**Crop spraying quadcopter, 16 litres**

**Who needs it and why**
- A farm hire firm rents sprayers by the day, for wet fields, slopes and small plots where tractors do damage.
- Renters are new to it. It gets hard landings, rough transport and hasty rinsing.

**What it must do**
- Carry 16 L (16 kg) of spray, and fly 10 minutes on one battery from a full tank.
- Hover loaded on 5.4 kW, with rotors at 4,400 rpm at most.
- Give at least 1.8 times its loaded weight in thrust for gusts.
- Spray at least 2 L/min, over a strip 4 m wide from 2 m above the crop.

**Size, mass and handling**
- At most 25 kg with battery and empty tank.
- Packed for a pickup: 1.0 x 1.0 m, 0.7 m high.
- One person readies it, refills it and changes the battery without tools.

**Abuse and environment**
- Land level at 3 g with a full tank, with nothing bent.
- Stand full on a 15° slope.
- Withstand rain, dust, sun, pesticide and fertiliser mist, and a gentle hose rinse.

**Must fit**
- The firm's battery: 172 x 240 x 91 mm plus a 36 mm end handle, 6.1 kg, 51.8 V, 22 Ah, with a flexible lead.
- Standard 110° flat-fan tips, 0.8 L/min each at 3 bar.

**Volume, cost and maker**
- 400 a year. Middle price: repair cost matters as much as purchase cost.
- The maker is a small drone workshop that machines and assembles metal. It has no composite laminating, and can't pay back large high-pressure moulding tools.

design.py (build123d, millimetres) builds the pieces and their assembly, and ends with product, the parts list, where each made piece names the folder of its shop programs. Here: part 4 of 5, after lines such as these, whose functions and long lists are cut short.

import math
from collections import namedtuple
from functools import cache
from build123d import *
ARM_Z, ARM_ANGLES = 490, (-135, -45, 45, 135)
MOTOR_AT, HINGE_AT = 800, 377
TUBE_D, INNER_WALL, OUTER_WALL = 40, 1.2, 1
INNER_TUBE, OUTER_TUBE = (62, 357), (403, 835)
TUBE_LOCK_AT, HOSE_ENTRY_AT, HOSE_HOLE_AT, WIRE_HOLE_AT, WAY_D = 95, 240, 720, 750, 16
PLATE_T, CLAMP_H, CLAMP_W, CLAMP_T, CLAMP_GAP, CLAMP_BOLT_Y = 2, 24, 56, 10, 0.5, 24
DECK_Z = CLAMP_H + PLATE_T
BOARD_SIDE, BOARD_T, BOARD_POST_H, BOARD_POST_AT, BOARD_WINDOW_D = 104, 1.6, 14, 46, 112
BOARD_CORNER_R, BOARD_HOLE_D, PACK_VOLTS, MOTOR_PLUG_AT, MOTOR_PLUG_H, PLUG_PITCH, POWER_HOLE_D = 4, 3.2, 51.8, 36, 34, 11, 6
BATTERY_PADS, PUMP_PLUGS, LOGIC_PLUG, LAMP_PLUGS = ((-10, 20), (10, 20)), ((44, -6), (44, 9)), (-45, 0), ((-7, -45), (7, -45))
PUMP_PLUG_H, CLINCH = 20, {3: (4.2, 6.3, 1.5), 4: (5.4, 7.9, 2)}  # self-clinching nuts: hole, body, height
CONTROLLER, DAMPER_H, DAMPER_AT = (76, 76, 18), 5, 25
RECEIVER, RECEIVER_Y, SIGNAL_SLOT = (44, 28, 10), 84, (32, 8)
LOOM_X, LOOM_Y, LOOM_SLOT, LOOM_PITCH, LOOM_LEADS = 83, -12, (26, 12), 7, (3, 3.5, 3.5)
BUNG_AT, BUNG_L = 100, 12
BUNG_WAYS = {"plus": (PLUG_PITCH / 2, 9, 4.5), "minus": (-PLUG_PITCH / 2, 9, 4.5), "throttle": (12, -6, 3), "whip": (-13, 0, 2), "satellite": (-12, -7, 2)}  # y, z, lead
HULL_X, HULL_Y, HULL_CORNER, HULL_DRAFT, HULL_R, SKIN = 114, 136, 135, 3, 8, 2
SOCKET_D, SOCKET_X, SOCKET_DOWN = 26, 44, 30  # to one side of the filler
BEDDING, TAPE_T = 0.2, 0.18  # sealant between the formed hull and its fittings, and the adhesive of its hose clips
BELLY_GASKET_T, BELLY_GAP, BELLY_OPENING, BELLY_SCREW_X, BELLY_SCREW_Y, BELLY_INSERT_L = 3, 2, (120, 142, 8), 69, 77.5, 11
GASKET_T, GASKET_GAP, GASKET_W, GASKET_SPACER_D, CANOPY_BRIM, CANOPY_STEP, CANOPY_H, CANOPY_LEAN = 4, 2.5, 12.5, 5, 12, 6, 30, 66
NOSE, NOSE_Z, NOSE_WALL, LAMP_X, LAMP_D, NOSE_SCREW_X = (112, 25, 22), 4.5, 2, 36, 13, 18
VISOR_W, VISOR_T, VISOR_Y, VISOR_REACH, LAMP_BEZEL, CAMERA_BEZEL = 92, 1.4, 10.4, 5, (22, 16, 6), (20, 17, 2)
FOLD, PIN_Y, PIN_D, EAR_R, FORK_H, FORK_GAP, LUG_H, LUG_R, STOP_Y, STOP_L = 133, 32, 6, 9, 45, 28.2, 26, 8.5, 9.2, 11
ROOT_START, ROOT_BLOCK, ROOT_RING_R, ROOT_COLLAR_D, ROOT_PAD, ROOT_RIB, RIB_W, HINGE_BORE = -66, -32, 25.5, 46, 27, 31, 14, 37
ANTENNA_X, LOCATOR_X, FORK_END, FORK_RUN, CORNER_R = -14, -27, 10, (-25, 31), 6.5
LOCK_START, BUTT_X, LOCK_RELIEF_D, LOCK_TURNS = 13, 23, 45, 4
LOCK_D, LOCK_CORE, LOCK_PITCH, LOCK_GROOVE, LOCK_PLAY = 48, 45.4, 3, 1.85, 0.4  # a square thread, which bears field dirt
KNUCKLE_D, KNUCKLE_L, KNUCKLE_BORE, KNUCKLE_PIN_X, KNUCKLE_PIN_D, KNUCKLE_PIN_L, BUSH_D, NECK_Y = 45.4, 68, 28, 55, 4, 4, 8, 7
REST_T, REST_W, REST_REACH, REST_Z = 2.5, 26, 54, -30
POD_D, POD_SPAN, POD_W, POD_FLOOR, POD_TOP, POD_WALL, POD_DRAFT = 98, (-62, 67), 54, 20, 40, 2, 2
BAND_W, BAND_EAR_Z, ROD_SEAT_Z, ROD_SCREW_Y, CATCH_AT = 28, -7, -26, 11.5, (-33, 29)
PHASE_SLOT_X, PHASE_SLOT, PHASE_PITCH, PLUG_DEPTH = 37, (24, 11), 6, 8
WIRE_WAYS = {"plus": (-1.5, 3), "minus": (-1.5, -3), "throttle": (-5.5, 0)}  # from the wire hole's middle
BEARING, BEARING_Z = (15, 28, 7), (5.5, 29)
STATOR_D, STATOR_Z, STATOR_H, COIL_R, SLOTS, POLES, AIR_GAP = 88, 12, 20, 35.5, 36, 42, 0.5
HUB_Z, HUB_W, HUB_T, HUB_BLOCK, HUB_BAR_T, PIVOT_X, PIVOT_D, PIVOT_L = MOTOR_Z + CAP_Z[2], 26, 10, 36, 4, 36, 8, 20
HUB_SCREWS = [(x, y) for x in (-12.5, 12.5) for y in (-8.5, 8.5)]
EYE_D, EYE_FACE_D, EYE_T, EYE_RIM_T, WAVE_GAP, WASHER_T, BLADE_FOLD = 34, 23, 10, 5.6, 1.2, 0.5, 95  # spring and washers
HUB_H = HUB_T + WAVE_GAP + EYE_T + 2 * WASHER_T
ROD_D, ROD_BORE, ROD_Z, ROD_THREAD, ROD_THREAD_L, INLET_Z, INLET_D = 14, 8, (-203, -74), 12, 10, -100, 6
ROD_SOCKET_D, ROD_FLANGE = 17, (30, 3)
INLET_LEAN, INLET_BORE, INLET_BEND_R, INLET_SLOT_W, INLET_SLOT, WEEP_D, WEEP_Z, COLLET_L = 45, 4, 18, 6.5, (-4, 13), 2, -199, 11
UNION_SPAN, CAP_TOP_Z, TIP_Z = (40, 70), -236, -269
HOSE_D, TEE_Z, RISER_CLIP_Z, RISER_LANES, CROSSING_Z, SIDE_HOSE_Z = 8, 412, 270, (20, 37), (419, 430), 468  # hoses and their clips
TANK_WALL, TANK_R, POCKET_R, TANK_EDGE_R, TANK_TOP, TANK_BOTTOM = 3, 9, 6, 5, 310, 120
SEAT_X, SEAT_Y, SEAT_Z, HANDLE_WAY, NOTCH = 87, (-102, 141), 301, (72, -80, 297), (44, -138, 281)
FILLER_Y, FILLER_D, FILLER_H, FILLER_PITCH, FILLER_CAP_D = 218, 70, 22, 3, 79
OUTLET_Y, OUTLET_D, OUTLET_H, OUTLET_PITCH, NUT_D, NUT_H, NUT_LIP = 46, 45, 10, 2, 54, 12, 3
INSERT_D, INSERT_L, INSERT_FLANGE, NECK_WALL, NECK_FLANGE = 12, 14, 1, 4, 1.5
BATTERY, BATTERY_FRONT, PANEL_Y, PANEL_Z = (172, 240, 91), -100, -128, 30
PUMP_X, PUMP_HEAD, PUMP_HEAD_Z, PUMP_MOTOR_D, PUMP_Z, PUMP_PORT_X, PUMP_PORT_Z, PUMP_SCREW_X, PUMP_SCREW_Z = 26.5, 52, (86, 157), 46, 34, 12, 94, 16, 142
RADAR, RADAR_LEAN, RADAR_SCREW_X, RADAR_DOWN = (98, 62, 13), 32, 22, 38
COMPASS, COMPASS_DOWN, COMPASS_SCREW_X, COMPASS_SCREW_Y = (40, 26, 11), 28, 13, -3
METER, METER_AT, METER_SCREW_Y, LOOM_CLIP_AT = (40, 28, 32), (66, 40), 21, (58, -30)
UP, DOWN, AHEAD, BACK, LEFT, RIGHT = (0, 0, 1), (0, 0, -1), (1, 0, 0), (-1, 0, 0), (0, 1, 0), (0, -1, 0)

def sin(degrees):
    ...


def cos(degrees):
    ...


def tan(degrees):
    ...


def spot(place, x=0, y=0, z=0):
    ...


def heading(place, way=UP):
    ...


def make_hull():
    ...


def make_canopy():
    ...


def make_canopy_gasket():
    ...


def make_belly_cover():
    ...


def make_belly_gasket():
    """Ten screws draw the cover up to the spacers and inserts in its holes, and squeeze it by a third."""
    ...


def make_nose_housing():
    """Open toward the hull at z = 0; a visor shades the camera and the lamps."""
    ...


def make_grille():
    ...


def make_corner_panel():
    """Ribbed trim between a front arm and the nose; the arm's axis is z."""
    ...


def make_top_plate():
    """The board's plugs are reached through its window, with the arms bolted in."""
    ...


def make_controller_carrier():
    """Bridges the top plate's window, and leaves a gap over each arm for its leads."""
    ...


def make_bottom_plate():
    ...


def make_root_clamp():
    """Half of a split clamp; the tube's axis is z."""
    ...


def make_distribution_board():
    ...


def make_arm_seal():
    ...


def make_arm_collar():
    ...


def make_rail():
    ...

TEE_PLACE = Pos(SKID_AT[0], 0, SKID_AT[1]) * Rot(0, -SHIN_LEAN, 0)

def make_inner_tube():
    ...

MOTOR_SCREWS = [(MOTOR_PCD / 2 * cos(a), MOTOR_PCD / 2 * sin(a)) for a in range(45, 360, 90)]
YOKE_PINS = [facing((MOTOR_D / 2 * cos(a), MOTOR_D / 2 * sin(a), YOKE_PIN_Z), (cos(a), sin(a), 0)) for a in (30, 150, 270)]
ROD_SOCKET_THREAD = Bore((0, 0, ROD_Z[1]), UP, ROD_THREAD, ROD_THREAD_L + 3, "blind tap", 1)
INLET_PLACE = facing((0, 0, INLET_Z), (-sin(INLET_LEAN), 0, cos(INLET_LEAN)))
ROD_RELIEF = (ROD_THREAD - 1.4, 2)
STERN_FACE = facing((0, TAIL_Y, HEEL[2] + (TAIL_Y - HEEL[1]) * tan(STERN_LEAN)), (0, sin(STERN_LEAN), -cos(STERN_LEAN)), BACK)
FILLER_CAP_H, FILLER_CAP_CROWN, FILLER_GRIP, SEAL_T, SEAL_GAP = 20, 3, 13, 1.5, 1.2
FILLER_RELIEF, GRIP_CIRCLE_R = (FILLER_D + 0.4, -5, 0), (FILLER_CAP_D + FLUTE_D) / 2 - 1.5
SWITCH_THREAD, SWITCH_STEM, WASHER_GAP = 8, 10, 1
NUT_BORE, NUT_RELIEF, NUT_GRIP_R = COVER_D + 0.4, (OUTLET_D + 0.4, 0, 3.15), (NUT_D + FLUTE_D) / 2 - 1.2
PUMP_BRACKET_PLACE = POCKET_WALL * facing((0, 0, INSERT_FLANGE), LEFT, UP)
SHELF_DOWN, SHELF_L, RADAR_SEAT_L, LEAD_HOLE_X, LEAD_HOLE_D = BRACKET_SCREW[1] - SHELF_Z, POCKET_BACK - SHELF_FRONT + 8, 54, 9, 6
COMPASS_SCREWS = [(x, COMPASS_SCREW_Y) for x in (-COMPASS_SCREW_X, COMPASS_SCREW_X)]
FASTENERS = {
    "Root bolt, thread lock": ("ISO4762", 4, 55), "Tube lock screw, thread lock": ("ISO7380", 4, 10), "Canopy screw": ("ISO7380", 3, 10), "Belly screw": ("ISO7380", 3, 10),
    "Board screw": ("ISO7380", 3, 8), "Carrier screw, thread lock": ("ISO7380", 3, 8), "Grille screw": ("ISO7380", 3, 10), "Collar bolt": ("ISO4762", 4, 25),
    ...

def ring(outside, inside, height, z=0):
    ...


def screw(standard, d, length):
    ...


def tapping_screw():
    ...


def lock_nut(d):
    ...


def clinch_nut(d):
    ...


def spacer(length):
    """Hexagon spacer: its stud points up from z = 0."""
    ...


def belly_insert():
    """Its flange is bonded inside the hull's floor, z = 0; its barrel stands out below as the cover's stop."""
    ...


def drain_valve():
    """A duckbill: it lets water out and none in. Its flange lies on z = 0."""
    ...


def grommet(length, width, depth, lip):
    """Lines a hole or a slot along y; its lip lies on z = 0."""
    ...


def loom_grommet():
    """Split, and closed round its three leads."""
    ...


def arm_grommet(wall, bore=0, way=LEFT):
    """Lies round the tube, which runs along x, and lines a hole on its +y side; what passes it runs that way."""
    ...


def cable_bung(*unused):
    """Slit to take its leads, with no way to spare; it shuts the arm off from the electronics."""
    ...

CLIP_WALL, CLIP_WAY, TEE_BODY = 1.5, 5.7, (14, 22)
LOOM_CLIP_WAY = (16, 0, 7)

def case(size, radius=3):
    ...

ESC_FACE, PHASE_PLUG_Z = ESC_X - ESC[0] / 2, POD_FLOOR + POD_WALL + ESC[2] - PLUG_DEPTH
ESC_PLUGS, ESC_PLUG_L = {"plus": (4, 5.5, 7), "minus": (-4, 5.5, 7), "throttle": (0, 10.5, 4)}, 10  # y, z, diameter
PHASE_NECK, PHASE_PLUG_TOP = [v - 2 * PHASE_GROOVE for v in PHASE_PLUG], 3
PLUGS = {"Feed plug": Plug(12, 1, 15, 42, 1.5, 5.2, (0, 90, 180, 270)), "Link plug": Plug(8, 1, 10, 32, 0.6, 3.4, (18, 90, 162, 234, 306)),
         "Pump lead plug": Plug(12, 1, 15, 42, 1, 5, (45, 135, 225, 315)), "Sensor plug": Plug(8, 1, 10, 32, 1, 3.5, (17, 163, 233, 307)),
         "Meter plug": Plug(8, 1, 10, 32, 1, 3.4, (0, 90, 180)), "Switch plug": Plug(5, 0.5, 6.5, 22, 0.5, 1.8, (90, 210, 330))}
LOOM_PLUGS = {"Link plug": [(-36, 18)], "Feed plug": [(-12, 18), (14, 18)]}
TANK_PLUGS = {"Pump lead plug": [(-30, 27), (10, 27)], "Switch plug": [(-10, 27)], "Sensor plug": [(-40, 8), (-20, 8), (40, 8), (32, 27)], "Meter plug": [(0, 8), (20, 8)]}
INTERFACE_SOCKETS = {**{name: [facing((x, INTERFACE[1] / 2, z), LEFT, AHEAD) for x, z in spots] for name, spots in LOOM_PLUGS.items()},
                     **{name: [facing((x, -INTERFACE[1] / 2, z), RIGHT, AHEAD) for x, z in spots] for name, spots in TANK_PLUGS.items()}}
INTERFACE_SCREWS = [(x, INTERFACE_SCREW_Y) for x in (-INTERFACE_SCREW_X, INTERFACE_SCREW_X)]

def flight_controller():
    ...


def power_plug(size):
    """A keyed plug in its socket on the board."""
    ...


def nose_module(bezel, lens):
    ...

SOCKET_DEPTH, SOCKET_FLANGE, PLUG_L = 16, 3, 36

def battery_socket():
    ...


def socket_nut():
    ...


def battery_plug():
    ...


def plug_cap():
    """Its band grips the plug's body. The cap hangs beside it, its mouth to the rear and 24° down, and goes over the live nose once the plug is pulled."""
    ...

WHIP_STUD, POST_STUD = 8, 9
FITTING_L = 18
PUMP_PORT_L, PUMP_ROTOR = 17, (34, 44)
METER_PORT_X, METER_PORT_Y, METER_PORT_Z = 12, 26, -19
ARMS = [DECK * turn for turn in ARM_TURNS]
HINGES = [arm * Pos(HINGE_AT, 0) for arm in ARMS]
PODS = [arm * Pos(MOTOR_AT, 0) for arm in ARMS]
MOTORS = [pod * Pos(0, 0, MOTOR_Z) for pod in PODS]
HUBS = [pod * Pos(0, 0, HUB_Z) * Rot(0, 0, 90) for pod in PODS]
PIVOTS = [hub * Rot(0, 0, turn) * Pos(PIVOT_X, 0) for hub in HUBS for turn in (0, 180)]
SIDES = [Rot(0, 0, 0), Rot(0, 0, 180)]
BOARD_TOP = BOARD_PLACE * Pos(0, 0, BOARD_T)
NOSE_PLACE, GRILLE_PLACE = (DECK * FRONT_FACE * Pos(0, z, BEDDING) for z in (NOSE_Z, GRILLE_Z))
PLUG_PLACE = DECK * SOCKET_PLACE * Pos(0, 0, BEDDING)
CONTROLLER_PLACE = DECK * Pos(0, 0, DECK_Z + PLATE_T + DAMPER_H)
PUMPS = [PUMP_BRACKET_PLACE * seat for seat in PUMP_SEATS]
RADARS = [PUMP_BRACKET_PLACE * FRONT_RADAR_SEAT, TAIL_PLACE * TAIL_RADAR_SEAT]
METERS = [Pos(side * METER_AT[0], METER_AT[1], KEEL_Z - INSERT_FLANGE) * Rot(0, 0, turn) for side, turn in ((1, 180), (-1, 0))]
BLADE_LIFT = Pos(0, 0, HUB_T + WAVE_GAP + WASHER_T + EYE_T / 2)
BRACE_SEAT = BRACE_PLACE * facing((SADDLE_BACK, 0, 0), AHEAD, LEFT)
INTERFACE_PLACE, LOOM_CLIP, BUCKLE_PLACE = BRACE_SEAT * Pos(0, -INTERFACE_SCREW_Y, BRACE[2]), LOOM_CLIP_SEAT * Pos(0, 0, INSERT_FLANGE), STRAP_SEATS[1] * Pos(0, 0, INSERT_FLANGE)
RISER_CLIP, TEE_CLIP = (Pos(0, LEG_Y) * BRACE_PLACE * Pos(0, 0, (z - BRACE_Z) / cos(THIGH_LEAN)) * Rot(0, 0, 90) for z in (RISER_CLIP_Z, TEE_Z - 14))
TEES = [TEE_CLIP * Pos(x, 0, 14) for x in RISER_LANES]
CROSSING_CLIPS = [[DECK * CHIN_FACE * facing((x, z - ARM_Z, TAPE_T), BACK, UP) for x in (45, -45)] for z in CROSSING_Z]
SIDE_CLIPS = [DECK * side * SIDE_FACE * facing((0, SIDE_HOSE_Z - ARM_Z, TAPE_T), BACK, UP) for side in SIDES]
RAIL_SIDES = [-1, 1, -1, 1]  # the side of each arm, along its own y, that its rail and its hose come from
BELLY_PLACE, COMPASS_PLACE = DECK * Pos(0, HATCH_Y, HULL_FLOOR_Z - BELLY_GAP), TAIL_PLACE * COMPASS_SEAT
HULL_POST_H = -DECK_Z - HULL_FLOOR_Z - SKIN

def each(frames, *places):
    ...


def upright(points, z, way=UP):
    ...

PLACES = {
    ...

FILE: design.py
    "Motor base": MOTORS,
    "Motor screw, thread lock": each(PODS, *upright(MOTOR_SCREWS, POD_TOP, DOWN)),
    "Stator": MOTORS,
    "Bearing outer ring": each(MOTORS, *[Pos(0, 0, z) for z in BEARING_Z]),
    "Bearing inner ring": each(MOTORS, *[Pos(0, 0, z) for z in BEARING_Z]),
    "Motor shaft": MOTORS,
    "Circlip": each(MOTORS, Pos(0, 0, BEARING_Z[0] - 1)),
    "Rotor cap": each(MOTORS, Rot(0, 0, 90)),
    "Rotor yoke": each(MOTORS, Rot(0, 0, 90)),
    "Yoke pin": each(each(MOTORS, Rot(0, 0, 90)), *YOKE_PINS),
    "Magnet ring": MOTORS,
    "Hub base": HUBS,
    "Hub bar": each(HUBS, Pos(0, 0, HUB_H)),
    "Hub screw, thread lock": each(HUBS, *upright(HUB_SCREWS, HUB_H + HUB_BAR_T)),
    "Blade pivot, thread lock": each(PIVOTS, Pos(0, 0, HUB_H + HUB_BAR_T)),
    "Wave spring": each(PIVOTS, Pos(0, 0, HUB_T)),
    "Friction washer": each(PIVOTS, Pos(0, 0, HUB_T + WAVE_GAP), Pos(0, 0, HUB_H - WASHER_T)),
    "Blade bush": each(PIVOTS, BLADE_LIFT),
    "Blade CCW": each(PIVOTS[0:2] + PIVOTS[4:6], BLADE_LIFT),
    "Blade CW": each(PIVOTS[2:4] + PIVOTS[6:8], BLADE_LIFT),
    "Rod socket": PODS,
    "Rod screw, thread lock": each(PODS, *upright([(0, -ROD_SCREW_Y), (0, ROD_SCREW_Y)], ROD_SEAT_Z - ROD_FLANGE[1], DOWN)),
    "Drop rod": PODS,
    "Inlet tube": PODS,
    "Hose union": each(PODS, INLET_PLACE * Pos(0, 0, UNION_SPAN[0])),
    "Nozzle body": each(PODS, Pos(0, 0, ROD_Z[0])),
    "Nozzle cap": each(PODS, Pos(0, 0, CAP_TOP_Z)),
    "Spray tip": each(PODS, Pos(0, 0, CAP_TOP_Z)),
}


def copies(name, shape=None):
    shape = shape or screw(*FASTENERS[name])
    return [place * shape for place in PLACES[name]]


# ---------------------------------------------------------------- wires and hoses

def lead(d, finish, *corners):
    """A cable through (body, point) corners, bent at three diameters' radius."""
    through = []
    for k, (body, point) in enumerate(corners):
        before, after = (point - corners[k - 1][1]).normalized() if k else None, (corners[k + 1][1] - point).normalized() if k + 1 < len(corners) else None
        before, after = before or after, after or before
        reach = 3.05 * d * tan(before.get_angle(after) / 2)
        ends = [(point - before * reach, before), (point + after * reach, after)] if reach > 0.3 else [(point, (before + after).normalized())]
        through += [[body, [round(v, 2) for v in p], [round(v, 4) for v in way]] for p, way in ends]
    return {"d": d, "finish": finish, "through": through}


def on(body, place, *points):
    return [(body, spot(place, *point)) for point in points]


def fixed(*points):
    return [("frame", Vector(point)) for point in points]


def slack(body, arm, d, y, z):
    """Two loose turns round the inside of the outer tube. They pay out 55 mm or more; folding the arm takes about 50."""
    x, own, full, corners = HINGE_AT + SHEATH_SPAN[1] + 6, math.hypot(y, z), (TUBE_D - d - 1) / 2 - OUTER_WALL, []
    for k, step in enumerate((0, 17, 15, 14, *[10.5] * 10, 14, 15, 17)):
        x, radius, angle = x + step, own + (full - own) * sin(30 * min(k, 16 - k, 3)), math.degrees(math.atan2(z, y)) + 45 * k
        corners.append((x, radius * cos(angle), radius * sin(angle)))
    return on(body, arm, *corners)


# Across each fold the leads and the hose lie in a flexible conduit, which slides in the knuckle and pushes their slack back
SHEATH_D, SHEATH_SPAN, BUNDLE = 16, (-60, 100), {"hose": (0, 3), "plus": (2.4, -3.6), "minus": (-2.4, -3.6), "throttle": (5.4, -0.6)}
INBOARD, OUTBOARD = HINGE_AT - 24, HINGE_AT + BUTT_X + 5


def through_fold(k, name, d):
    arm, outer, (y, z) = ARMS[k], f"outer arm {k + 1}", BUNDLE[name]
    return on("frame", arm, (HINGE_AT + SHEATH_SPAN[0] - 8, y, z), (INBOARD, y, z)) + on(outer, arm, (OUTBOARD, y, z)) + slack(outer, arm, d, y, z)


def arm_cables(k):
    """The leads run inside the tubes. They are threaded from the centre, their small plugs first."""
    arm, outer, stud, past_bung = ARMS[k], f"outer arm {k + 1}", HINGE_AT + ANTENNA_X, BUNG_AT + BUNG_L + 6
    plug_top, floor, plug_end = -DECK_Z - BOARD_POST_H + MOTOR_PLUG_H, POD_FLOOR + POD_WALL, MOTOR_AT + ESC_FACE - ESC_PLUG_L
    cables = [lead(SHEATH_D, "black plastic", *on("frame", arm, (HINGE_AT + SHEATH_SPAN[0], 0, 0), (INBOARD, 0, 0)), *on(outer, arm, (OUTBOARD, 0, 0), (HINGE_AT + SHEATH_SPAN[1], 0, 0)))]
    for name, side, finish in (("plus", 1, "red silicone"), ("minus", -1, "black silicone")):
        (y, z, d), (end_y, end_z, _), riser = BUNG_WAYS[name], ESC_PLUGS[name], (WIRE_HOLE_AT + WIRE_WAYS[name][0], WIRE_WAYS[name][1])
        cables.append(lead(d, finish, *on("frame", arm, (MOTOR_PLUG_AT, y, plug_top), (MOTOR_PLUG_AT, y, z), (past_bung, y, z), (180, y, -10), (280, y, -10)), *through_fold(k, name, d),
                           *on(outer, arm, (694, 7.5 * side, -3), (724, 7.5 * side, -3), (*riser, -3), (*riser, floor + end_z), (plug_end, end_y, floor + end_z))))

    def from_controller(name, side):
        y, z, _ = BUNG_WAYS[name]
        return on("frame", arm, (43, 10.7 * side, 42), (51, 18.7 * side, 42), (50, y, z), (past_bung, y, z))

    end_z, riser = floor + ESC_PLUGS["throttle"][1], WIRE_HOLE_AT + WIRE_WAYS["throttle"][0]
    cables.append(lead(3, "black rubber", *from_controller("throttle", 1), *on("frame", arm, (180, 12, -9), (280, 12, -9)), *through_fold(k, "throttle", 3),
                       *on(outer, arm, (694, 11, 4.5), (720, 11, 4.5), (riser, 0, 4.5), (riser, 0, end_z), (plug_end, 0, end_z))))
    for y in (-PHASE_PITCH, 0, PHASE_PITCH):
        cables.append(lead(4.5, "black silicone", *on(outer, MOTORS[k], (PHASE_SLOT_X, y, PHASE_PLUG_TOP), (PHASE_SLOT_X, y, STATOR_Z - 4))))
    x, way = (-3, 3, 9, -9)[k], BUNG_WAYS["whip"][:2]
    detour = fixed((x, 0, ARM_Z)) if k < 2 else fixed((x, 52, ARM_Z))
    cables.append(lead(2, "black rubber", *fixed((x, RECEIVER_Y, ARM_Z + DECK_Z), (x, RECEIVER_Y, ARM_Z)), *detour,
                       *on("frame", arm, (26, *way), (past_bung, *way), (180, -12, -9), (stud - 40, -12, -9), (stud - 12, 0, -11), (stud, 0, -11), (stud, 0, WHIP_STUD - ROOT_RIB))))
    if k < 2:
        cables.append(lead(2, "black rubber", *from_controller("satellite", -1),
                           *on("frame", arm, (180, -11, 10), (stud - 40, -11, 10), (stud - 12, 0, 11), (stud, 0, 11), (stud, 0, ROOT_PAD + REST_T - POST_STUD))))
    return cables


def from_plug(name, k, straight=12):
    """The corners of a lead that leaves a plug at the payload interface."""
    return on("frame", PLACES[name][k], (0, 0, PLUGS[name].length), (0, 0, PLUGS[name].length + straight))


def body_cables():
    board_z, side, controller_z, socket = BOARD_TOP.position.Z, CONTROLLER[0] / 2, CONTROLLER_PLACE.position.Z + 6, PLUG_PLACE
    battery_back, cables = BATTERY_FRONT + BATTERY[1], []
    for (x, y), pole, finish in zip(BATTERY_PADS, (-4.8, 4.8), ("red silicone", "black silicone")):
        turn, inside = spot(socket, pole, 0, PLUG_L + 22), spot(socket, pole, 0, -38)
        cables.append(lead(6.5, finish, *fixed((70 + pole, battery_back, 356), (70 + pole, turn.Y + 4, 356), turn), *on("frame", socket, (pole, 0, PLUG_L))))
        cables.append(lead(6.5, finish, *on("frame", socket, (pole, 0, -SOCKET_DEPTH)), *fixed(inside, (x, 68 - pole, board_z + 8), (x, y, board_z + 3.3))))
    cables.append(lead(3, "black rubber", *fixed((*LOGIC_PLUG, board_z + 6), (*LOGIC_PLUG, 478), (-80, 0, 498), (-80, 0, controller_z), (-side, 0, controller_z))))
    cables.append(lead(3, "black rubber", *fixed((0, RECEIVER_Y - RECEIVER[1] / 2, controller_z - 4.5), (0, side, controller_z - 4.5))))
    for x, (plug_x, plug_y) in zip((-LAMP_X, LAMP_X), LAMP_PLUGS):
        start = on("frame", NOSE_PLACE, (x, 0, NOSE[2] - 15), (x, 0, -12))
        cables.append(lead(3, "black rubber", *start, *fixed((plug_x, -92, 494), (plug_x, plug_y, 494), (plug_x, plug_y, board_z + 6))))
    cables.append(lead(3, "black rubber", *on("frame", NOSE_PLACE, (0, 0, NOSE[2] - 15), (0, 0, -36)), *fixed((0, -78, controller_z), (0, -side, controller_z))))
    (near, far), lanes = PUMP_PLUGS, [LOOM_Y + k * LOOM_PITCH for k in (-1, 0, 1)]
    starts = [fixed((side, lanes[0] + 8, controller_z), (LOOM_X, lanes[0], controller_z)),
              *[fixed((x, y, board_z + PUMP_PLUG_H), (x, y, board_z + 34), (LOOM_X, lane, board_z + 34)) for (x, y), lane in zip((near, far), lanes[1:])]]
    for d, start, y, plug in zip(LOOM_LEADS, starts, lanes, (("Link plug", 0), ("Feed plug", 0), ("Feed plug", 1))):
        cables.append(lead(d, "black rubber", *start, *fixed((LOOM_X, y, 424), (104, y, 398), (148, y, 330)), *from_plug(*plug)[::-1]))
    return cables


def tank_cables():
    """Each unit's lead ends in a plug under the payload interface; six of them pass the clip under the tank."""
    radar_lead, switch = PUMP_BRACKET_PLACE * Pos(LEAD_HOLE_X, 0, 16 - SHELF_DOWN), PLACES["Level switch"][0]

    def clipped(angle):
        x, z = LOOM_CLIP_WAY[0] + 3.6 * cos(angle), LOOM_CLIP_WAY[2] + 3.6 * sin(angle)
        return on("frame", LOOM_CLIP, (x, 18, z), (x, -12, z))

    def to_pump(pump):
        return on("frame", pump, (PUMP_HEAD + 26, 0, -33), (PUMP_HEAD + 26, 0, -76), (PUMP_HEAD - 3, 0, -76))

    ends = [
        (3, from_plug("Sensor plug", 0) + clipped(180) + fixed((0, -22, 112), (0, -22, 72), spot(RADARS[0], 0, -25, -20)) + on("frame", RADARS[0], (0, -25, 0))),
        (3, from_plug("Sensor plug", 1) + clipped(240) + fixed((0, -18, 116), (0, -40, 100), (0, -46, 78)) + on("frame", radar_lead, (0, 0, -54), (0, 0, 0), (9.5, 0, 0))),
        (3.5, from_plug("Pump lead plug", 0) + clipped(120) + to_pump(PUMPS[0])),
        (3.5, from_plug("Pump lead plug", 1) + clipped(60) + to_pump(PUMPS[1])),
        (3, from_plug("Switch plug", 0, 24) + clipped(0) + fixed((0, -6, 110)) + on("frame", switch, (0, -38, -SWITCH_STEM - 10), (0, 0, -SWITCH_STEM - 10), (0, 0, -SWITCH_STEM))),
        (3, from_plug("Meter plug", 0) + clipped(300) + fixed((-80, -6, 110)) + on("frame", METERS[1], (-14, -METER[1] / 2 - 12, -8), (-14, -METER[1] / 2, -8))),
        (3, from_plug("Meter plug", 1) + on("frame", METERS[0], (-METER[0] / 2 - 16, 0, -8), (-METER[0] / 2, 0, -8))),
        (3, from_plug("Sensor plug", 3, 20) + fixed((157, 35, 146), (121, 81, 140), (82, 126, 122), (50, 162, 104)) + on("frame", RADARS[1], (-38, 14, -16), (-38, 14, 0))),
        (3, from_plug("Sensor plug", 2) + fixed((160, 40, 148), (126, 85, 143), (90, 132, 126)) + on("frame", COMPASS_PLACE, (-COMPASS[0] / 2 - 24, 0, 6), (-COMPASS[0] / 2, 0, 6)))]
    return [lead(d, "black rubber", *corners) for d, corners in ends]


def hose(*corners):
    return lead(HOSE_D, "clear", *corners)


def out_of(place, mouth, way, straight):
    """The corners of a hose that leaves a push-in port."""
    return on("frame", place, mouth, tuple(Vector(mouth) + Vector(way) * straight))


def to_nozzle(k):
    """Along the rail's end, through the inner tube's wall, and on inside the arm to the drop rod."""
    side, union = RAIL_SIDES[k], spot(Pos(MOTOR_AT, 0) * INLET_PLACE, z=UNION_SPAN[1])
    entry = on("frame", ARMS[k], (171, 42 * side, -20), (HOSE_ENTRY_AT - 23, 42.5 * side, 0), (HOSE_ENTRY_AT + 19.5, 0, 0))
    return entry + through_fold(k, "hose", HOSE_D) + on(f"outer arm {k + 1}", ARMS[k], (union.X + union.Z - BUNDLE["hose"][1], *BUNDLE["hose"]), tuple(union))


def hoses():
    """Two circuits: the right pump feeds the front nozzles, the left pump the rear ones. No hose or joint lies in the hull."""
    port_x, port_z, cables = PUMP_HEAD + PUMP_PORT_L, PUMP_PORT_Z - PUMP_SCREW_Z, []
    crossings = ([(112, 91, 108), (168, 80, 166)], [(-20, 100, 112), (92, 104, 116), (168, 92, 166)])
    for fitting, pump, meter, tee, lane, crossing, side in zip(PLACES["Suction fitting"], PUMPS, METERS, TEES, RISER_LANES, crossings, (1, -1)):
        inlet, outlet = (out_of(meter, (METER_PORT_X, s * side * METER_PORT_Y, METER_PORT_Z), (0, s * side, 0), straight) for s, straight in ((1, 10), (-1, 26)))
        cables.append(hose(*out_of(fitting, (0, 0, FITTING_L), UP, 8), *out_of(pump, (port_x, side * PUMP_PORT_X, port_z), AHEAD, 10)[::-1]))
        cables.append(hose(*out_of(pump, (port_x, -side * PUMP_PORT_X, port_z), AHEAD, 10), *inlet[::-1]))
        cables.append(hose(*outlet, *fixed(*crossing), *on("frame", RISER_CLIP, (lane + 4 * (side > 0), 0, -60), (lane, 0, -24)), *on("frame", tee, (0, 0, -TEE_BODY[1]))))

    def along(clips, reach):
        return [corner for clip, z in zip(clips, (-reach, reach)) for corner in on("frame", clip, (CLIP_WAY, 0, z))]

    def beside_hull(side, k, y, z):
        x = spot(SIDE_CLIPS[0], CLIP_WAY).X * side
        return fixed((x, y, z), (x, 30, SIDE_HOSE_Z), (x, -58, SIDE_HOSE_Z)) + to_nozzle(k)

    front, rear = TEES
    cables.append(hose(*out_of(front, (0, 0, TEE_BODY[1]), UP, 16), *beside_hull(1, 1, 66, 465)))
    cables.append(hose(*out_of(front, (0, TEE_BODY[1], 0), LEFT, 12), *along(CROSSING_CLIPS[0], 36), *beside_hull(-1, 0, 73, CROSSING_Z[0])))
    cables.append(hose(*out_of(rear, (0, 0, TEE_BODY[1]), UP, 6), *to_nozzle(2)))
    cables.append(hose(*out_of(rear, (0, TEE_BODY[1], 0), LEFT, 12), *along(CROSSING_CLIPS[1], 36), *fixed((-124, 84, 446)), *to_nozzle(3)))
    return cables


# ---------------------------------------------------------------- names, joins and order of assembly

def named(name, part=0, of=1):
    """The copies of a piece, or one of so many equal shares of them."""
    count = len(PLACES[name]) // of
    return [f"{name}-{part * count + k + 1}" for k in range(count)]


def place_of(copy):
    name, _, number = copy.rpartition("-")
    return PLACES[name][int(number) - 1]


def put(names, way=UP, travel=60):
    return [{"put": names, "from": [round(v, 5) for v in Vector(way)], "travel": travel}]


def insert(names, way=UP, travel=None):
    """Each copy comes along an axis of its own."""
    return [step for copy in names for step in put([copy], heading(place_of(copy), way), travel or FASTENERS.get(copy.rpartition("-")[0], (0, 0, 20))[2] + 2)]


def group(name, first, steps, way=UP, travel=60):
    return [{"group": name, "steps": [{"put": first}, *steps]}, *put([f"@{name}"], way, travel)]


def pairs(names, others, kind):
    count = max(len(names), len(others))
    return [[names[k * len(names) // count], others[k * len(others) // count], kind] for k in range(count)]


def frame_steps():
    steps = [{"put": named("Bottom plate")}, *insert(named("Clinch nut") + named("Spacer nut")), *put(named("Board spacer") + named("Hull spacer"), DOWN, 10)]
    steps += group("board", named("Distribution board"), put(named("Motor plug") + named("Pump plug")), DOWN) + insert(named("Board screw"))
    steps += put([copy for k in range(4) for copy in named("Root clamp", k, 4)[:2]])
    fittings = insert(named("Loom grommet") + named("Vent membrane") + named("Belly insert") + ["Drain valve-1"] + named("Battery socket"))
    steps += group("hull", named("Hull"), fittings + insert(named("Socket nut")), DOWN, 120)
    steps += insert(named("Nose housing")) + insert(named("Nose screw")) + insert(named("Camera") + named("Lamp"))
    steps += insert(named("Corner panel") + named("Grille") + named("Grille screw")) + insert(named("Grille nut"), travel=8)
    belly = put(["Drain valve-2"]) + put(named("Belly gasket")) + put(named("Belly spacer"))
    steps += group("belly", named("Belly cover"), belly, DOWN) + insert(named("Belly screw")) + insert(named("Hose clip"), AHEAD, 3)
    steps += insert(named("Inner tube"), AHEAD, 100) + insert(named("Arm seal"), AHEAD, 240) + insert(named("Arm collar"), AHEAD, 200)
    steps += insert(named("Cable bung") + named("Rear cable bung"), BACK, BUNG_AT + BUNG_L - INNER_TUBE[0] + 2) + insert(named("Hose grommet") + named("Blind grommet"), LEFT, 6)
    steps += put([copy for k in range(4) for copy in named("Root clamp", k, 4)[2:]])
    steps += group("deck", named("Top plate"), put(named("Canopy nut") + named("Tube lock nut") + named("Signal grommet"), DOWN))
    steps += insert(named("Root bolt, thread lock") + named("Tube lock screw, thread lock"))
    for k, side in enumerate(SIDES):
        sockets = put(named("Leg socket", k, 2), heading(side, AHEAD)) + insert(named("Socket screw, thread lock", k, 2))
        steps += group(f"rail {k + 1}", named("Rail", k, 2), sockets, heading(side, AHEAD)) + insert(named("Rail screw, thread lock", k, 2))
    return steps + insert(named("Collar bolt") + named("Collar nut"))


def gear_steps():
    steps = []
    for k, side in enumerate(SIDES):
        tees = [step for tee, s in zip(named("Skid tee", k, 2), (-1, 1)) for step in put([tee], heading(side, (0, s, 0)), 200)]
        legs = insert(named("Skid set screw, thread lock", k, 2), travel=40) + put(named("Leg", k, 2), heading(side * TEE_PLACE), 35) + insert(named("Skid sleeve", k, 2), DOWN, 135)
        steps += group(f"gear {k + 1}", named("Skid", k, 2), tees + legs, DOWN)
    return steps + insert(named("Leg bolt") + named("Leg nut")) + insert(named("Leg plug"), travel=12)


def closing_steps():
    """Once the arms' leads and the loom are plugged into the board."""
    steps = group("controller", named("Controller carrier"), put(named("Damper")) + put(named("Flight controller"))) + insert(named("Carrier screw, thread lock"))
    return steps + put(named("Radio receiver")) + put(named("Canopy gasket")) + put(named("Gasket spacer")) + put(named("Canopy")) + insert(named("Canopy screw"))


def tank_steps():
    units, screws = named("Unit screw"), named("Bracket screw")
    outlet = put(named("Switch seal")) + put(named("Level switch")) + insert(named("Switch nut")) + put(named("Filter screen")) + put(named("Outlet seal"))
    outlet += put(named("Outlet nut"), DOWN) + insert(named("Suction fitting"))
    front = insert(named("Radar nut"), travel=2) + insert(named("Lead grommet") + ["Terrain radar-1"] + units[:2])
    for k, pump in enumerate(PUMPS):
        front += put(named("Pump", k, 2) + named("Pump rotor", k, 2), heading(pump, AHEAD)) + insert(units[4 + 2 * k:6 + 2 * k])
    front += insert(named("Obstacle radar") + units[8:10])
    fittings = insert(named("Filler neck") + named("Outlet neck") + named("Tank insert") + named("Filler warning"))
    fittings += group("pump set", named("Pump bracket"), front, heading(PUMP_BRACKET_PLACE, AHEAD), 140) + insert(screws[:4])
    fittings += group("tail radar", named("Radar bracket"), insert(["Terrain radar-2"] + units[2:4] + named("Compass") + units[12:]), heading(STERN_FACE)) + insert(screws[4:6])
    fittings += put(named("Flow meter") + named("Loom clip"), DOWN) + insert(screws[6:]) + group("outlet", named("Outlet cover"), outlet, DOWN, 40)
    fittings += put(named("Filler seal")) + put(named("Filler cap")) + put(named("Vent valve"))
    fittings += put(named("Strap buckle") + named("Buckle cam")) + insert(named("Strap button")[1:]) + [{"put": named("Battery strap"), "in_place": "threaded"}]
    fittings += insert(named("Strap bush") + named("Strap button")[:1])
    steps = group("tank", named("Tank"), fittings, DOWN, 400)
    for copy in named("Tank bracket"):
        steps += put([copy], DOWN, 20)
    steps += insert(named("Tank bolt")) + insert(named("Brace saddle"), AHEAD) + insert(named("Saddle screw, thread lock") + ["Leg brace-2"])
    steps += group("interface", ["Leg brace-1"], insert(named("Payload interface") + units[10:12]), heading(BRACE_SEAT)) + insert(named("Brace bolt, thread lock"))
    return steps + insert([copy for name in PLUGS for copy in named(name)], travel=10) + insert(named("Riser clip") + named("Tee clip"), AHEAD) + insert(named("Hose tee"), LEFT)


def arm_steps(k):
    def own(*names):
        return [copy for name in names for copy in named(name, k, 4)]

    def bearing(j):
        return [own("Bearing outer ring")[j], own("Bearing inner ring")[j]]

    out = heading(ARMS[k], AHEAD)
    steps = put(own("Hinge root"), out) + insert(own("Pinch screw, thread lock")) + put(own("Whip antenna"), DOWN) + insert(own("Stow catch"))
    if k < 2:
        steps += put(named("Antenna bracket", k, 2), heading(ARMS[k], RIGHT)) + insert(named("Locating screw, thread lock", k, 2) + named("Satellite antenna", k, 2))
    else:
        steps += insert(named("Rear locating screw, thread lock", k - 2, 2) + named("Blanking screw, thread lock", k - 2, 2))
    steps += insert(own("Catch screw, thread lock"))
    tube = insert(own("Hinge bush", "Hinge lining")) + put(own("Outer tube"), out) + insert(own("Knuckle pin"))
    steps += group(f"outer tube {k + 1}", own("Hinge knuckle"), tube, out) + insert(own("Hinge pin"), travel=60)
    steps += [step for copy in own("Thrust sleeve") + own("Disc spring")[::-1] for step in put([copy], DOWN, 20)] + insert(own("Hinge nut"))
    steps += group(f"lock {k + 1}", own("Lock sleeve"), put(own("Sleeve ring"), out))[:1]
    steps += [{"put": [f"@lock {k + 1}"], "path": [list(out * LOCK_TURNS * LOCK_PITCH), list(out * 450)], "lead": LOCK_PITCH, "at": list(HINGES[k].position)}]
    bell = put(own("Motor shaft")) + put(own("Rotor yoke"), DOWN) + insert(own("Yoke pin"), travel=8) + put(own("Magnet ring"), DOWN)
    # The bell goes in while the lower seat is open, so that a tube backs the upper bearing's inner ring. The lower bearing follows under
    # a flat ram on both its rings, with the base held by its flange and the shaft's pilot on the anvil: no force passes through balls
    motor = put(bearing(1)) + put(own("Stator")) + group(f"bell {k + 1}", own("Rotor cap"), bell) + put(bearing(0), DOWN) + put(own("Circlip"), DOWN, 10)
    lid = put(own("Lid nut", "Phase grommet")) + put(own("Phase plug")) + insert(own("Plug clip"), RIGHT, 30)
    motor += group(f"lid {k + 1}", own("Pod lid"), lid, DOWN) + insert(own("Motor screw, thread lock"))
    steps += insert(own("Rod hose grommet"), LEFT, 6)
    steps += group(f"pod {k + 1}", own("Motor pod"), put(own("Wire grommet", "Pod vent", "Motor controller"))) + put(own("Pod clamp"), DOWN) + insert(own("Pod screw, thread lock"))
    steps += insert(own("Controller plug", "Throttle plug"), travel=PLUG_DEPTH + 1) + put(own("Lid gasket"))
    steps += group(f"motor {k + 1}", own("Motor base"), motor) + insert(own("Lid screw, thread lock", "Tray screw, thread lock"))
    steps += put(own("Rod socket"), DOWN) + insert(own("Rod screw, thread lock")) + put(own("Drop rod"), DOWN)
    steps += put(own("Nozzle body", "Nozzle cap", "Spray tip"), DOWN) + [{"put": own("Inlet tube"), "in_place": "threaded"}] + insert(own("Hose union"), travel=COLLET_L + 2)
    steps += put(own("Hub base")) + put(own("Wave spring")) + put(own("Friction washer")[::2])
    for blade_copy, bush in zip(BLADES[2 * k:], own("Blade bush")):
        steps += group(f"moulded {blade_copy}", [bush], put([blade_copy]))
    steps += put(own("Friction washer")[1::2]) + put(own("Hub bar"))
    return steps + insert(own("Hub screw, thread lock")) + insert(own("Blade pivot, thread lock"), travel=25)


BLADES = [copy for k in range(4) for copy in named("Blade CW" if k % 2 else "Blade CCW", k // 2, 2)]
OUTER_ARM = ["Hinge knuckle", "Hinge bush", "Hinge lining", "Knuckle pin", "Outer tube", "Motor pod", "Motor controller", "Wire grommet", "Pod lid", "Lid nut", "Phase grommet",
             "Controller plug", "Throttle plug", "Phase plug", "Lid screw, thread lock", "Tray screw, thread lock", "Pod clamp", "Pod screw, thread lock",
             "Motor base", "Motor screw, thread lock", "Stator", "Bearing outer ring", "Rod socket", "Rod screw, thread lock",
             "Drop rod", "Inlet tube", "Hose union", "Nozzle body", "Nozzle cap", "Spray tip", "Rod hose grommet", "Pod vent", "Lid gasket", "Plug clip"]
ROTOR = ["Bearing inner ring", "Motor shaft", "Circlip", "Rotor cap", "Rotor yoke", "Yoke pin", "Magnet ring", "Hub base", "Hub bar", "Hub screw, thread lock", "Blade pivot, thread lock", "Wave spring", "Friction washer"]
JOINS = [("Clinch nut", "Bottom plate", "press"), ("Spacer nut", "Bottom plate", "press"), ("Canopy nut", "Top plate", "press"), ("Tube lock nut", "Top plate", "press"),
         ("Lid nut", "Pod lid", "press"), ("Radar nut", "Pump bracket", "press"),
         ("Root clamp", "Inner tube", "clamp"), ("Arm collar", "Inner tube", "clamp"), ("Hinge root", "Inner tube", "clamp"), ("Pod clamp", "Outer tube", "clamp"),
         ("Arm seal", "Inner tube", "press"), ("Skid sleeve", "Skid", "press"), ("Leg plug", "Leg", "press"), ("Vent valve", "Filler cap", "press"), ("Loom grommet", "Hull", "press"),
         ("Lead grommet", "Pump bracket", "press"), ("Phase grommet", "Pod lid", "press"), ("Signal grommet", "Top plate", "press"), ("Wire grommet", "Motor pod", "press"),
         ("Motor plug", "Distribution board", "solder"), ("Pump plug", "Distribution board", "solder"),
         ("Hose grommet", "Inner tube", "press"), ("Blind grommet", "Inner tube", "press"), ("Phase plug", "Phase grommet", "press"),
         ("Rod hose grommet", "Outer tube", "press"), ("Plug clip", "Phase plug", "snap"), ("Pod vent", "Motor pod", "glue"),
         ("Filter screen", "Outlet cover", "press"), ("Brace saddle", "Leg", "clamp"), ("Tank bracket", "Leg", "clamp"), ("Tee clip", "Hose tee", "clamp"),
         # Plugs are held by their sprung contacts, and pulled by hand
         ("Battery plug", "Battery socket", "press"), ("Plug cap", "Battery plug", "press"),
         *[(plug, "Motor controller", "press") for plug in ("Controller plug", "Throttle plug", "Phase plug")],
         ("Hose union", "Inlet tube", "press"), ("Nozzle body", "Inlet tube", "press"),  # held by their collets, and released by hand
         ("Battery button", "Battery", "glue"), ("Charge lamp", "Battery", "glue"),  # built into the bought pack
         ("Radio receiver", "Top plate", "glue"), ("Damper", "Controller carrier", "glue"), ("Damper", "Flight controller", "glue"),
         ("Camera", "Nose housing", "glue"), ("Lamp", "Nose housing", "glue"), ("Corner panel", "Hull", "glue"), ("Vent membrane", "Hull", "glue"), ("Hose clip", "Hull", "glue"),
         ("Belly insert", "Hull", "glue"),
         ("Motor controller", "Motor pod", "glue"),  # heat-conducting adhesive, 0.1 thick
         ("Tank insert", "Tank", "weld"), ("Filler warning", "Tank", "weld"), ("Filler neck", "Tank", "weld"), ("Outlet neck", "Tank", "weld"),
         ("Hinge bush", "Hinge knuckle", "press"), ("Hinge lining", "Hinge knuckle", "glue"), ("Outer tube", "Hinge knuckle", "glue"), ("Knuckle pin", "Hinge knuckle", "press"),
         ("Stator", "Motor base", "glue"), ("Rotor cap", "Rotor yoke", "glue"), ("Magnet ring", "Rotor yoke", "glue"),  # retaining compound and epoxy for 180 C
         ("Yoke pin", "Rotor cap", "press"), ("Motor shaft", "Rotor cap", "press"), ("Bearing outer ring", "Motor base", "press"),
         ("Bearing inner ring", "Motor shaft", "press"),  # a push fit, size on size, so that the bell comes out after its circlip
         ("Drop rod", "Rod socket", "glue")]  # thread lock, which sets the way that the slot points


def thread(male, d, pitch, start, end):
    return {"male": male, "d": d, "pitch": pitch, "from": list(start), "to": list(end)}


def made(name, material, finish, *threads, **words):
    return name, {"folder": name.lower().replace(" ", "_"), "material": material, "finish": finish, **({"threads": list(threads)} if threads else {}), **words}


def bought(name, sold_as, finish, material, grams, *threads, **words):
    return name, {"bought": sold_as, "finish": finish, "material": material, "grams": grams, **({"threads": list(threads)} if threads else {}), **words}


def coupling(name, male, place=Location()):
    """The thread of a plug at the payload interface, or of its socket."""
    return thread(male, PLUGS[name].thread, PLUGS[name].pitch, place.position, spot(place, z=PLUG_DEPTH if name in LOOM_PLUGS else -PLUG_DEPTH))


AL, SHEET_AL, NYLON, STAINLESS, EPDM, FKM = "aluminium 6061-T6", "aluminium 5052-H32", "PA6-GF30", "stainless steel 304", "rubber EPDM", "rubber FKM"
ANODISED, PAINTED, WHITE, BLACK, GREY, RUBBER = "#1f2124 anodised aluminium", "#202226 paint", "#e8eaee plastic", "#1e2023 plastic", "#3c3f43 plastic", "black rubber"
PACK = "smart LiPo battery 14S 51.8 V 22 Ah with protection board and thermistor"
PUMP = "brushless motor with diaphragm pump head, 44-60.9 V 60 W 5 L/min 0.35 MPa IP67, 8 mm push-in ports"
MOTOR = "frameless outrunner motor 8820, 36 slots 42 poles, 100 rpm/V, 51.8 V 3500 W"
NOZZLE = "anti-drip nozzle with 6 mm push-in inlet, strainer, FKM diaphragm, quarter-turn cap and flat-fan tip 110-02"
SOCKET = "two-pole anti-spark panel socket, 7 mm contacts, 150 A, 320 A for 3 s"
BUCKLE = "cam buckle for 25 mm webbing, with spring and a foot for M6, 1.2 kN"

PIECES = dict([
    *[made(name, AL, ANODISED) for name in ("Bottom plate", "Top plate", "Root clamp", "Inner tube", "Outer tube", "Arm collar", "Leg socket", "Leg", "Skid tee", "Skid", "Leg brace",
                                            "Tank bracket", "Brace saddle", "Controller carrier", "Hinge root", "Hinge knuckle", "Lock sleeve", "Pod lid", "Motor base", "Rotor cap", "Hub base", "Hub bar")],
    *[made(name, SHEET_AL, ANODISED) for name in ("Rail", "Grille", "Corner panel", "Antenna bracket", "Pump bracket", "Radar bracket")],
    *[made(name, "ASA", BLACK) for name in ("Hull", "Canopy", "Belly cover", "Nose housing")],
    *[made(name, EPDM, RUBBER) for name in ("Arm seal", "Skid sleeve")],
    made("Battery strap", "fabric", "black fabric"),
    *[made(name, "foam", RUBBER) for name in ("Canopy gasket", "Belly gasket", "Lid gasket")],  # closed-cell EPDM
    made("Stow catch", "stainless spring steel 301", "blackened steel", flexible=True),
    *[made(name, NYLON, "#2a2c2f plastic") for name in ("Blade CCW", "Blade CW")],
    made("Distribution board", "FR4", "green"),
    *[made(name, "aluminium A380", PAINTED) for name in ("Motor pod", "Pod clamp")],
    *[made(name, "stainless steel 303", "stainless steel") for name in ("Thrust sleeve", "Blade bush")],
    made("Rotor yoke", "mild steel S235", PAINTED),
    made("Motor shaft", "stainless steel 420", "stainless steel"),
    made("Rod socket", AL, ANODISED, thread(False, ROD_THREAD, 1, (0, 0, ROD_Z[1]), (0, 0, ROD_Z[1] + ROD_SOCKET_THREAD.depth))),
    made("Drop rod", AL, ANODISED, *[thread(True, ROD_THREAD, 1, (0, 0, z + way * ROD_RELIEF[1]), (0, 0, z + way * ROD_THREAD_L)) for z, way in zip(ROD_Z, (-1, 1))]),
    made("Tank", "HDPE", WHITE),
    made("Filler cap", "acetal (POM)", BLACK, thread(False, FILLER_D, FILLER_PITCH, (0, 0, -FILLER_CAP_H), (0, 0, FILLER_RELIEF[1]))),
    made("Outlet cover", "acetal (POM)", BLACK),
    made("Outlet nut", "acetal (POM)", BLACK, thread(False, OUTLET_D, OUTLET_PITCH, (0, 0, NUT_H), (0, 0, NUT_RELIEF[2]))),
    *[(name, {"bought": f"{standard} M{d}x{length}", "finish": "blackened steel", "material": STAINLESS}) for name, (standard, d, length) in FASTENERS.items()],
    *[(name, {"bought": size, "finish": "blackened steel", "material": STAINLESS}) for name, size in (
        ("Grille nut", "ISO10511 M3"), ("Collar nut", "ISO10511 M4"), ("Leg nut", "ISO10511 M4"), ("Hinge nut", "ISO7040 M5"), ("Skid set screw, thread lock", "ISO4026 M5x6"),
        ("Nose screw", "TAPPING 2.9x9.5"))],
    *[(name, {"bought": size}) for name, size in (
        ("Clinch nut", "CLINCH M4"), ("Tube lock nut", "CLINCH M4"), ("Lid nut", "CLINCH M4"), ("Radar nut", "CLINCH M4"), ("Spacer nut", "CLINCH M3"), ("Canopy nut", "CLINCH M3"),
        ("Switch nut", "ISO4035 M8"), ("Sleeve ring", f"ORING {TUBE_D}x1.5"), ("Bearing outer ring", "BEARING 6902"),
        ("Bearing inner ring", "BEARING 6902"))],

    *[bought(name, f"hexagon spacer M3x{length}, male-female", "stainless steel", STAINLESS, length / 7, thread(True, 3, 0.5, (0, 0, 0), (0, 0, 5)), thread(False, 3, 0.5, (0, 0, -length), (0, 0, 8 - length)))
      for name, length in (("Board spacer", BOARD_POST_H), ("Hull spacer", HULL_POST_H))],
    bought("Motor plug", "XT90 plug and socket, 45 A, 90 A in bursts", "yellow plastic", "PA6", 15),
    bought("Pump plug", "XT30 plug and socket, 15 A", "yellow plastic", "PA6", 2),
    bought("Payload interface", "pump controller and sensor interface, potted, IP67, 60 V 5 A, with twelve coded M5, M8 and M12 sockets", BLACK, "ASA", 125,
           *[thread(False, 4, 0.7, (x, y, 0), (x, y, 8)) for x, y in INTERFACE_SCREWS],
           *[coupling(name, name in LOOM_PLUGS, socket) for name, sockets in INTERFACE_SOCKETS.items() for socket in sockets]),
    *[bought(name, f"screw-locked M{PLUGS[name].thread} lead plug, {kind}, IP67", BLACK, "PA6", grams, coupling(name, name in TANK_PLUGS)) for name, kind, grams in (
        ("Feed plug", "T-coded, four sleeves, 63 V 12 A", 14), ("Link plug", "B-coded, five sleeves, 30 V 3 A", 5), ("Pump lead plug", "A-coded, four pins, 250 V 4 A", 12),
        ("Sensor plug", "four pins, 30 V 4 A", 5), ("Meter plug", "three pins, 60 V 4 A", 5), ("Switch plug", "three pins, 60 V 1 A", 2))],
    bought("Controller plug", "shrouded 4 mm bullet plug with sealing ring, IP67, 90 A in bursts; a pin on plus, a sleeve on minus", BLACK, "PA6", 2),
    bought("Throttle plug", "keyed round signal plug with sealing ring, three poles, IP67", BLACK, "PA6", 0.5),
    bought("Phase plug", "keyed three-pole bulkhead motor plug with sealing ring, IP67, 4 mm contacts, 90 A in bursts", "yellow plastic", "PA6", 6),
    bought("Plug clip", "retaining clip 29 x 14 x 0.8 for a bulkhead plug", "stainless steel", "stainless spring steel 301", 1.8, flexible=True),
    bought("Pod vent", "self-adhesive vent membrane 10 round, ePTFE on a polyester backing, IP67", BLACK, "PET", 0.02),
    bought("Drain valve", "duckbill drain valve for a 3 mm hole, EPDM", RUBBER, EPDM, 0.05),
    bought("Belly insert", "flanged blind threaded insert M3, 5 x 11", "stainless steel", STAINLESS, 1.6,
           thread(False, 3, 0.5, (0, 0, -SKIN - BELLY_GAP), (0, 0, BELLY_INSERT_L - SKIN - BELLY_GAP - 1))),
    bought("Compass", "three-axis compass module, potted, CAN, 12 V 0.5 W, IP67", GREY, "PC", 16, *[thread(False, 4, 0.7, (x, y, 0), (x, y, 8)) for x, y in COMPASS_SCREWS]),
    bought("Hose tee", "push-in tee for 8 mm hose, FKM seals", BLACK, "acetal (POM)", 9),
    bought("Vent membrane", "self-adhesive vent membrane 68 x 15, ePTFE on a polyester backing", BLACK, "PET", 0.2),
    bought("Damper", "self-adhesive silicone damping pad 10 x 5", RUBBER, "silicone", 0.5),
    bought("Flight controller", "agricultural flight controller with IMU, barometer, RTK receiver and CAN port for an outside compass, 12 V 5 W", "#b02a24 paint", AL, 120),
    bought("Radio receiver", "2.4 GHz control and video receiver, 12 V 2 W", BLACK, "ABS", 20),
    bought("Camera", "sealed FPV camera, 12 V 1 W", "#55585c plastic", "ABS", 10),
    bought("Lamp", "sealed LED lamp module with driver, 12 V 2 W", "#a8acb0 plastic", AL, 8),
    bought("Battery socket", SOCKET, BLACK, "PA6", 24, thread(True, SOCKET_D, 1.5, (0, 0, 0), (0, 0, -SOCKET_DEPTH))),
    bought("Socket nut", f"lock nut M{SOCKET_D}x1.5", BLACK, "PA6", 2, thread(False, SOCKET_D, 1.5, (0, 0, 0), (0, 0, 4))),
    bought("Battery plug", "two-pole anti-spark plug, 7 mm contacts, 150 A, 320 A for 3 s", "#d9a016 plastic", "PA6", 22),
    bought("Plug cap", "push-on cap with retaining band for a two-pole anti-spark plug, EPDM", RUBBER, EPDM, 4),
    bought("Tank insert", "spin-weld boss with a blind stainless thread insert M6", WHITE, "HDPE", 3, thread(False, 6, 1, (0, 0, INSERT_FLANGE), (0, 0, 1.2 - INSERT_L))),
    *[bought(name, f"spin-weld tank neck M{d}x{pitch}", WHITE, "HDPE", grams, thread(True, d, pitch, (0, 0, NECK_FLANGE), (0, 0, height)))
      for name, d, pitch, height, grams in (("Filler neck", FILLER_D, FILLER_PITCH, FILLER_H, 20), ("Outlet neck", OUTLET_D, OUTLET_PITCH, OUTLET_H, 6))],
    bought("Filler warning", "polyethylene label 80 x 24 for heat fusing, printed: pull the battery plug and cap it before filling", "#d9a016 plastic", "HDPE", 0.5),
    bought("Filler seal", "flat seal 70 x 62 x 1.5 FKM", RUBBER, FKM, 2),
    bought("Outlet seal", "flat seal 42 x 33 x 1.5 FKM", RUBBER, FKM, 1),
    bought("Switch seal", "flat seal 14 x 8 x 1.3 FKM", RUBBER, FKM, 0.2),
    bought("Vent valve", "two-way duckbill and umbrella vent valve for a 6 mm hole, opens at 10 mbar, FKM", RUBBER, FKM, 0.5),
    bought("Gasket spacer", "round spacer 5 x 3.2 x 2.5", BLACK, "PA6", 0.1),
    bought("Belly spacer", "round spacer 5 x 3.2 x 2", BLACK, "PA6", 0.1),
    bought("Strap bush", "flanged spacer 9 x 6.4 x 1.3, flange 22", ANODISED, AL, 1.5),
    bought("Strap buckle", BUCKLE, "blackened steel", "zinc", 34),
    bought("Buckle cam", BUCKLE, "blackened steel", "zinc", 14),
    bought("Riser clip", "clip for a 20 mm tube and two 8 mm hoses", BLACK, "PA6", 2, flexible=True),
    bought("Tee clip", "clip for a 20 mm tube and two 14 mm fittings", BLACK, "PA6", 3, flexible=True),
    bought("Hose clip", "self-adhesive clip for 8 mm hose", BLACK, "PA6", 0.7),
    bought("Cable bung", "split cable bung for a 38 mm bore, five ways, EPDM", RUBBER, EPDM, 14),
    bought("Rear cable bung", "split cable bung for a 38 mm bore, four ways, EPDM", RUBBER, EPDM, 14),
    bought("Rod hose grommet", "membrane grommet for a 16 mm hole in a tube, grips an 8 mm hose, EPDM", RUBBER, EPDM, 0.6),
    bought("Hose grommet", "grommet for a 16 mm hole in a tube, EPDM", RUBBER, EPDM, 0.4),
    bought("Blind grommet", "blind grommet for a 16 mm hole in a tube, EPDM", RUBBER, EPDM, 0.7),
    bought("Loom clip", "P-clip for an 11 mm bundle, M6", BLACK, "PA6", 1.5),
    bought("Signal grommet", "oval grommet 32 x 8 EPDM", RUBBER, EPDM, 0.5),
    bought("Wire grommet", "split sealing grommet for a 16 mm hole and three leads, EPDM", RUBBER, EPDM, 0.7),
    bought("Loom grommet", "split oval grommet 26 x 12 for three leads, EPDM", RUBBER, EPDM, 1),
    bought("Phase grommet", "oval grommet 24 x 11 EPDM", RUBBER, EPDM, 0.3),
    bought("Lead grommet", "grommet for a 6 mm hole, EPDM", RUBBER, EPDM, 0.1),
    bought("Leg plug", "ribbed tube plug 20 x 2", RUBBER, EPDM, 2),
    bought("Filter screen", "suction strainer, 50 mesh stainless in a PP cage", "white plastic", "PP", 4),
    bought("Level switch", "float switch, M8 stem, 50 V 0.5 A", "white plastic", "PP", 10, thread(True, 8, 1.25, (0, 0, 0), (0, 0, -SWITCH_STEM))),
    bought("Suction fitting", "push-in fitting for 8 mm hose, M10x1 parallel thread coated with sealant", BLACK, "acetal (POM)", 3, thread(True, 10, 1, (0, 0, 0), (0, 0, -5))),
    bought("Pump", PUMP, "#2c2e31 plastic", NYLON, 298, *[thread(False, 4, 0.7, (0, y, 0), (8, y, 0)) for y in (-PUMP_SCREW_X, PUMP_SCREW_X)]),
    bought("Pump rotor", PUMP, "blackened steel", "steel C45", 90),
    bought("Terrain radar", "24 GHz terrain radar, 12 V 2 W, IP67", GREY, "PC", 85, *[thread(False, 4, 0.7, (x, 0, 0), (x, 0, 8)) for x in (-RADAR_SCREW_X, RADAR_SCREW_X)]),
    bought("Obstacle radar", "77 GHz obstacle radar, 12 V 3 W, IP67", GREY, "PC", 95),
    bought("Flow meter", "turbine flow meter 0.3-8 L/min, 5 V, 8 mm push-in ports", "#2c2e31 plastic", "acetal (POM)", 40),
    bought("Battery", PACK, "#26282b plastic", "PC-ABS", 6100),
    bought("Battery button", PACK, "#17e07c plastic", "PC", 0.3),
    bought("Charge lamp", PACK, "#17e07c plastic", "PC", 0.1),
    bought("Satellite antenna", "helical RTK antenna, M6 stud", BLACK, "ABS", 22, thread(True, 6, 1, (0, 0, 0), (0, 0, -POST_STUD))),
    bought("Whip antenna", "2.4 GHz whip antenna, M6 stud", BLACK, "TPE", 8, thread(True, 6, 1, (0, 0, 0), (0, 0, WHIP_STUD))),
    bought("Hinge pin", f"shoulder screw {PIN_D}x{FORK_H}, M5x8", "blackened steel", "stainless steel 420", 13, thread(True, 5, 0.8, (0, 0, -FORK_H), (0, 0, -FORK_H - 8))),
    bought("Blade pivot, thread lock", f"low-head shoulder screw {PIVOT_D}x{PIVOT_L}, M6", "blackened steel", "stainless steel 420", 12, thread(True, 6, 1, (0, 0, -PIVOT_L), (0, 0, -PIVOT_L - 6))),
    bought("Wave spring", "curved wave spring 8.4 x 18 x 0.3, free height 2.4, 30 N at 1.2", "stainless steel", "stainless spring steel 301", 0.5, flexible=True),
    bought("Friction washer", "thrust washer 8.2 x 22 x 0.5, acetal", BLACK, "acetal (POM)", 0.2),
    bought("Yoke pin", "spring pin ISO 8752 2x6", "blackened steel", "stainless spring steel 301", 0.1),
    bought("Hinge bush", "plain bush 6 x 8 x 10", BLACK, "acetal (POM)", 0.3),
    bought("Hinge lining", "friction washer 6.4 x 16 x 1, phenolic fabric", BLACK, "phenolic laminate", 0.2),
    bought("Disc spring", "disc spring DIN 2093 A 12.5, free height 1, 660 N at 0.775", "stainless steel", "stainless spring steel 301", 0.5, flexible=True),
    bought("Knuckle pin", f"spring pin ISO 8752 {KNUCKLE_PIN_D}x{KNUCKLE_PIN_L}", "blackened steel", "stainless spring steel 301", 0.2),
    bought("Motor controller", "potted FOC motor controller 14S 80 A, sensorless, with sealed sockets, IP67", BLACK, AL, 105),
    bought("Stator", MOTOR, "copper", "electrical steel M270-35A", 430),
    bought("Magnet ring", MOTOR, "nickel", "sintered steel", 110),
    bought("Circlip", "circlip DIN 471 15x1", "blackened steel", "spring steel", 0.7, flexible=True),
    bought("Inlet tube", "polyurethane hose 6 x 4, 175 long, 10 bar", "clear", "TPE", 3.3, tube=INLET_D),
    bought("Hose union", "push-in reducing union 8 to 6 mm", BLACK, "acetal (POM)", 4),
    bought("Nozzle body", NOZZLE, BLACK, "PP", 22, thread(False, ROD_THREAD, 1, (0, 0, 0), (0, 0, -ROD_THREAD_L - 1))),
    bought("Nozzle cap", NOZZLE, "#129a66 plastic", "acetal (POM)", 7),
    bought("Spray tip", NOZZLE, "#0c6e49 plastic", "acetal (POM)", 1.5)])

FOUR = range(1, 5)
BLADE_JOINTS = [f"blade {k}{letter}" for k in FOUR for letter in "ab"]
BLADES_IN = {joint: 90 if joint[-1] == "a" else -90 for joint in BLADE_JOINTS}
UNLOCKED, SEAT_LIFT = 360 * LOCK_TURNS, TANK_TOP - SEAT_Z + 0.5


def spin(turns, pump_turns):
    return {**{f"rotor {k}": 360 * turns * (1 if k % 2 else -1) for k in FOUR}, "pump 1": 360 * pump_turns, "pump 2": 360 * pump_turns}


def hinge(name, on_body, moves, place, way=UP, **words):
    return {"name": name, "type": "hinge", "on": on_body, "moves": moves, "at": list(place.position), "axis": list(heading(place, way)), **words}


if __name__ == "__main__":
    assembly = Compound(children=[
        *copies("Bottom plate", make_bottom_plate()),  # Bottom plate
        *copies("Top plate", make_top_plate()),  # Top plate
        *copies("Root clamp", make_root_clamp()),  # Root clamp
        *copies("Root bolt, thread lock"),  # Root bolt, thread lock
        *copies("Clinch nut", clinch_nut(4)),  # Clinch nut
        *copies("Spacer nut", clinch_nut(3)),  # Spacer nut
        *copies("Canopy nut", clinch_nut(3)),  # Canopy nut
        *copies("Tube lock nut", clinch_nut(4)),  # Tube lock nut
        *copies("Signal grommet", grommet(*SIGNAL_SLOT, PLATE_T, 1.5)),  # Signal grommet
        *copies("Tube lock screw, thread lock"),  # Tube lock screw, thread lock
        *copies("Board spacer", spacer(BOARD_POST_H)),  # Board spacer
        *copies("Hull spacer", spacer(HULL_POST_H)),  # Hull spacer
        *copies("Distribution board", make_distribution_board()),  # Distribution board
        *copies("Board screw"),  # Board screw
        *copies("Motor plug", power_plug((10.2, 21, MOTOR_PLUG_H))),  # Motor plug
        *copies("Pump plug", power_plug((5.2, 10.2, PUMP_PLUG_H))),  # Pump plug
        *copies("Controller carrier", make_controller_carrier()),  # Controller carrier
        *copies("Carrier screw, thread lock"),  # Carrier screw, thread lock
        *copies("Damper", ring(10, 0, DAMPER_H)),  # Damper
        *copies("Flight controller", flight_controller()),  # Flight controller
        *copies("Radio receiver", case(RECEIVER)),  # Radio receiver
        *copies("Hull", make_hull()),  # Hull
        *copies("Loom grommet", loom_grommet()),  # Loom grommet
        *copies("Canopy gasket", make_canopy_gasket()),  # Canopy gasket
        *copies("Gasket spacer", ring(GASKET_SPACER_D, 3.2, GASKET_GAP)),  # Gasket spacer
        *copies("Canopy", make_canopy()),  # Canopy
        *copies("Canopy screw"),  # Canopy screw
        *copies("Belly insert", belly_insert()),  # Belly insert
        *copies("Belly gasket", make_belly_gasket()),  # Belly gasket
        *copies("Belly spacer", ring(GASKET_SPACER_D, 3.2, BELLY_GAP)),  # Belly spacer
        *copies("Drain valve", drain_valve()),  # Drain valve
        *copies("Belly cover", make_belly_cover()),  # Belly cover
        *copies("Belly screw"),  # Belly screw
        *copies("Nose housing", make_nose_housing()),  # Nose housing
        *copies("Nose screw", tapping_screw()),  # Nose screw
        *copies("Camera", nose_module(CAMERA_BEZEL, 9)),  # Camera
        *copies("Lamp", nose_module(LAMP_BEZEL, 12)),  # Lamp
        *copies("Corner panel", make_corner_panel()),  # Corner panel
        *copies("Vent membrane", case((68, 15, BEDDING))),  # Vent membrane
        *copies("Grille", make_grille()),  # Grille
        *copies("Grille screw"),  # Grille screw
        *copies("Grille nut", lock_nut(3)),  # Grille nut
        *copies("Battery socket", battery_socket()),  # Battery socket
        *copies("Socket nut", socket_nut()),  # Socket nut
        *copies("Battery plug", battery_plug()),  # Battery plug
        *copies("Plug cap", plug_cap()),  # Plug cap
        *copies("Inner tube", make_inner_tube()),  # Inner tube
        *copies("Cable bung", cable_bung()),  # Cable bung
        *copies("Rear cable bung", cable_bung("satellite")),  # Rear cable bung
        *copies("Hose grommet", arm_grommet(INNER_WALL, WAY_D - 1.6)),  # Hose grommet
        *copies("Blind grommet", arm_grommet(INNER_WALL)),  # Blind grommet
        *copies("Arm seal", make_arm_seal()),  # Arm seal
        *copies("Arm collar", make_arm_collar()),  # Arm collar
        *copies("Collar bolt"),  # Collar bolt
        *copies("Collar nut", lock_nut(4)),  # Collar nut
        *copies("Rail", make_rail()),  # Rail
        *copies("Rail screw, thread lock"),  # Rail screw, thread lock
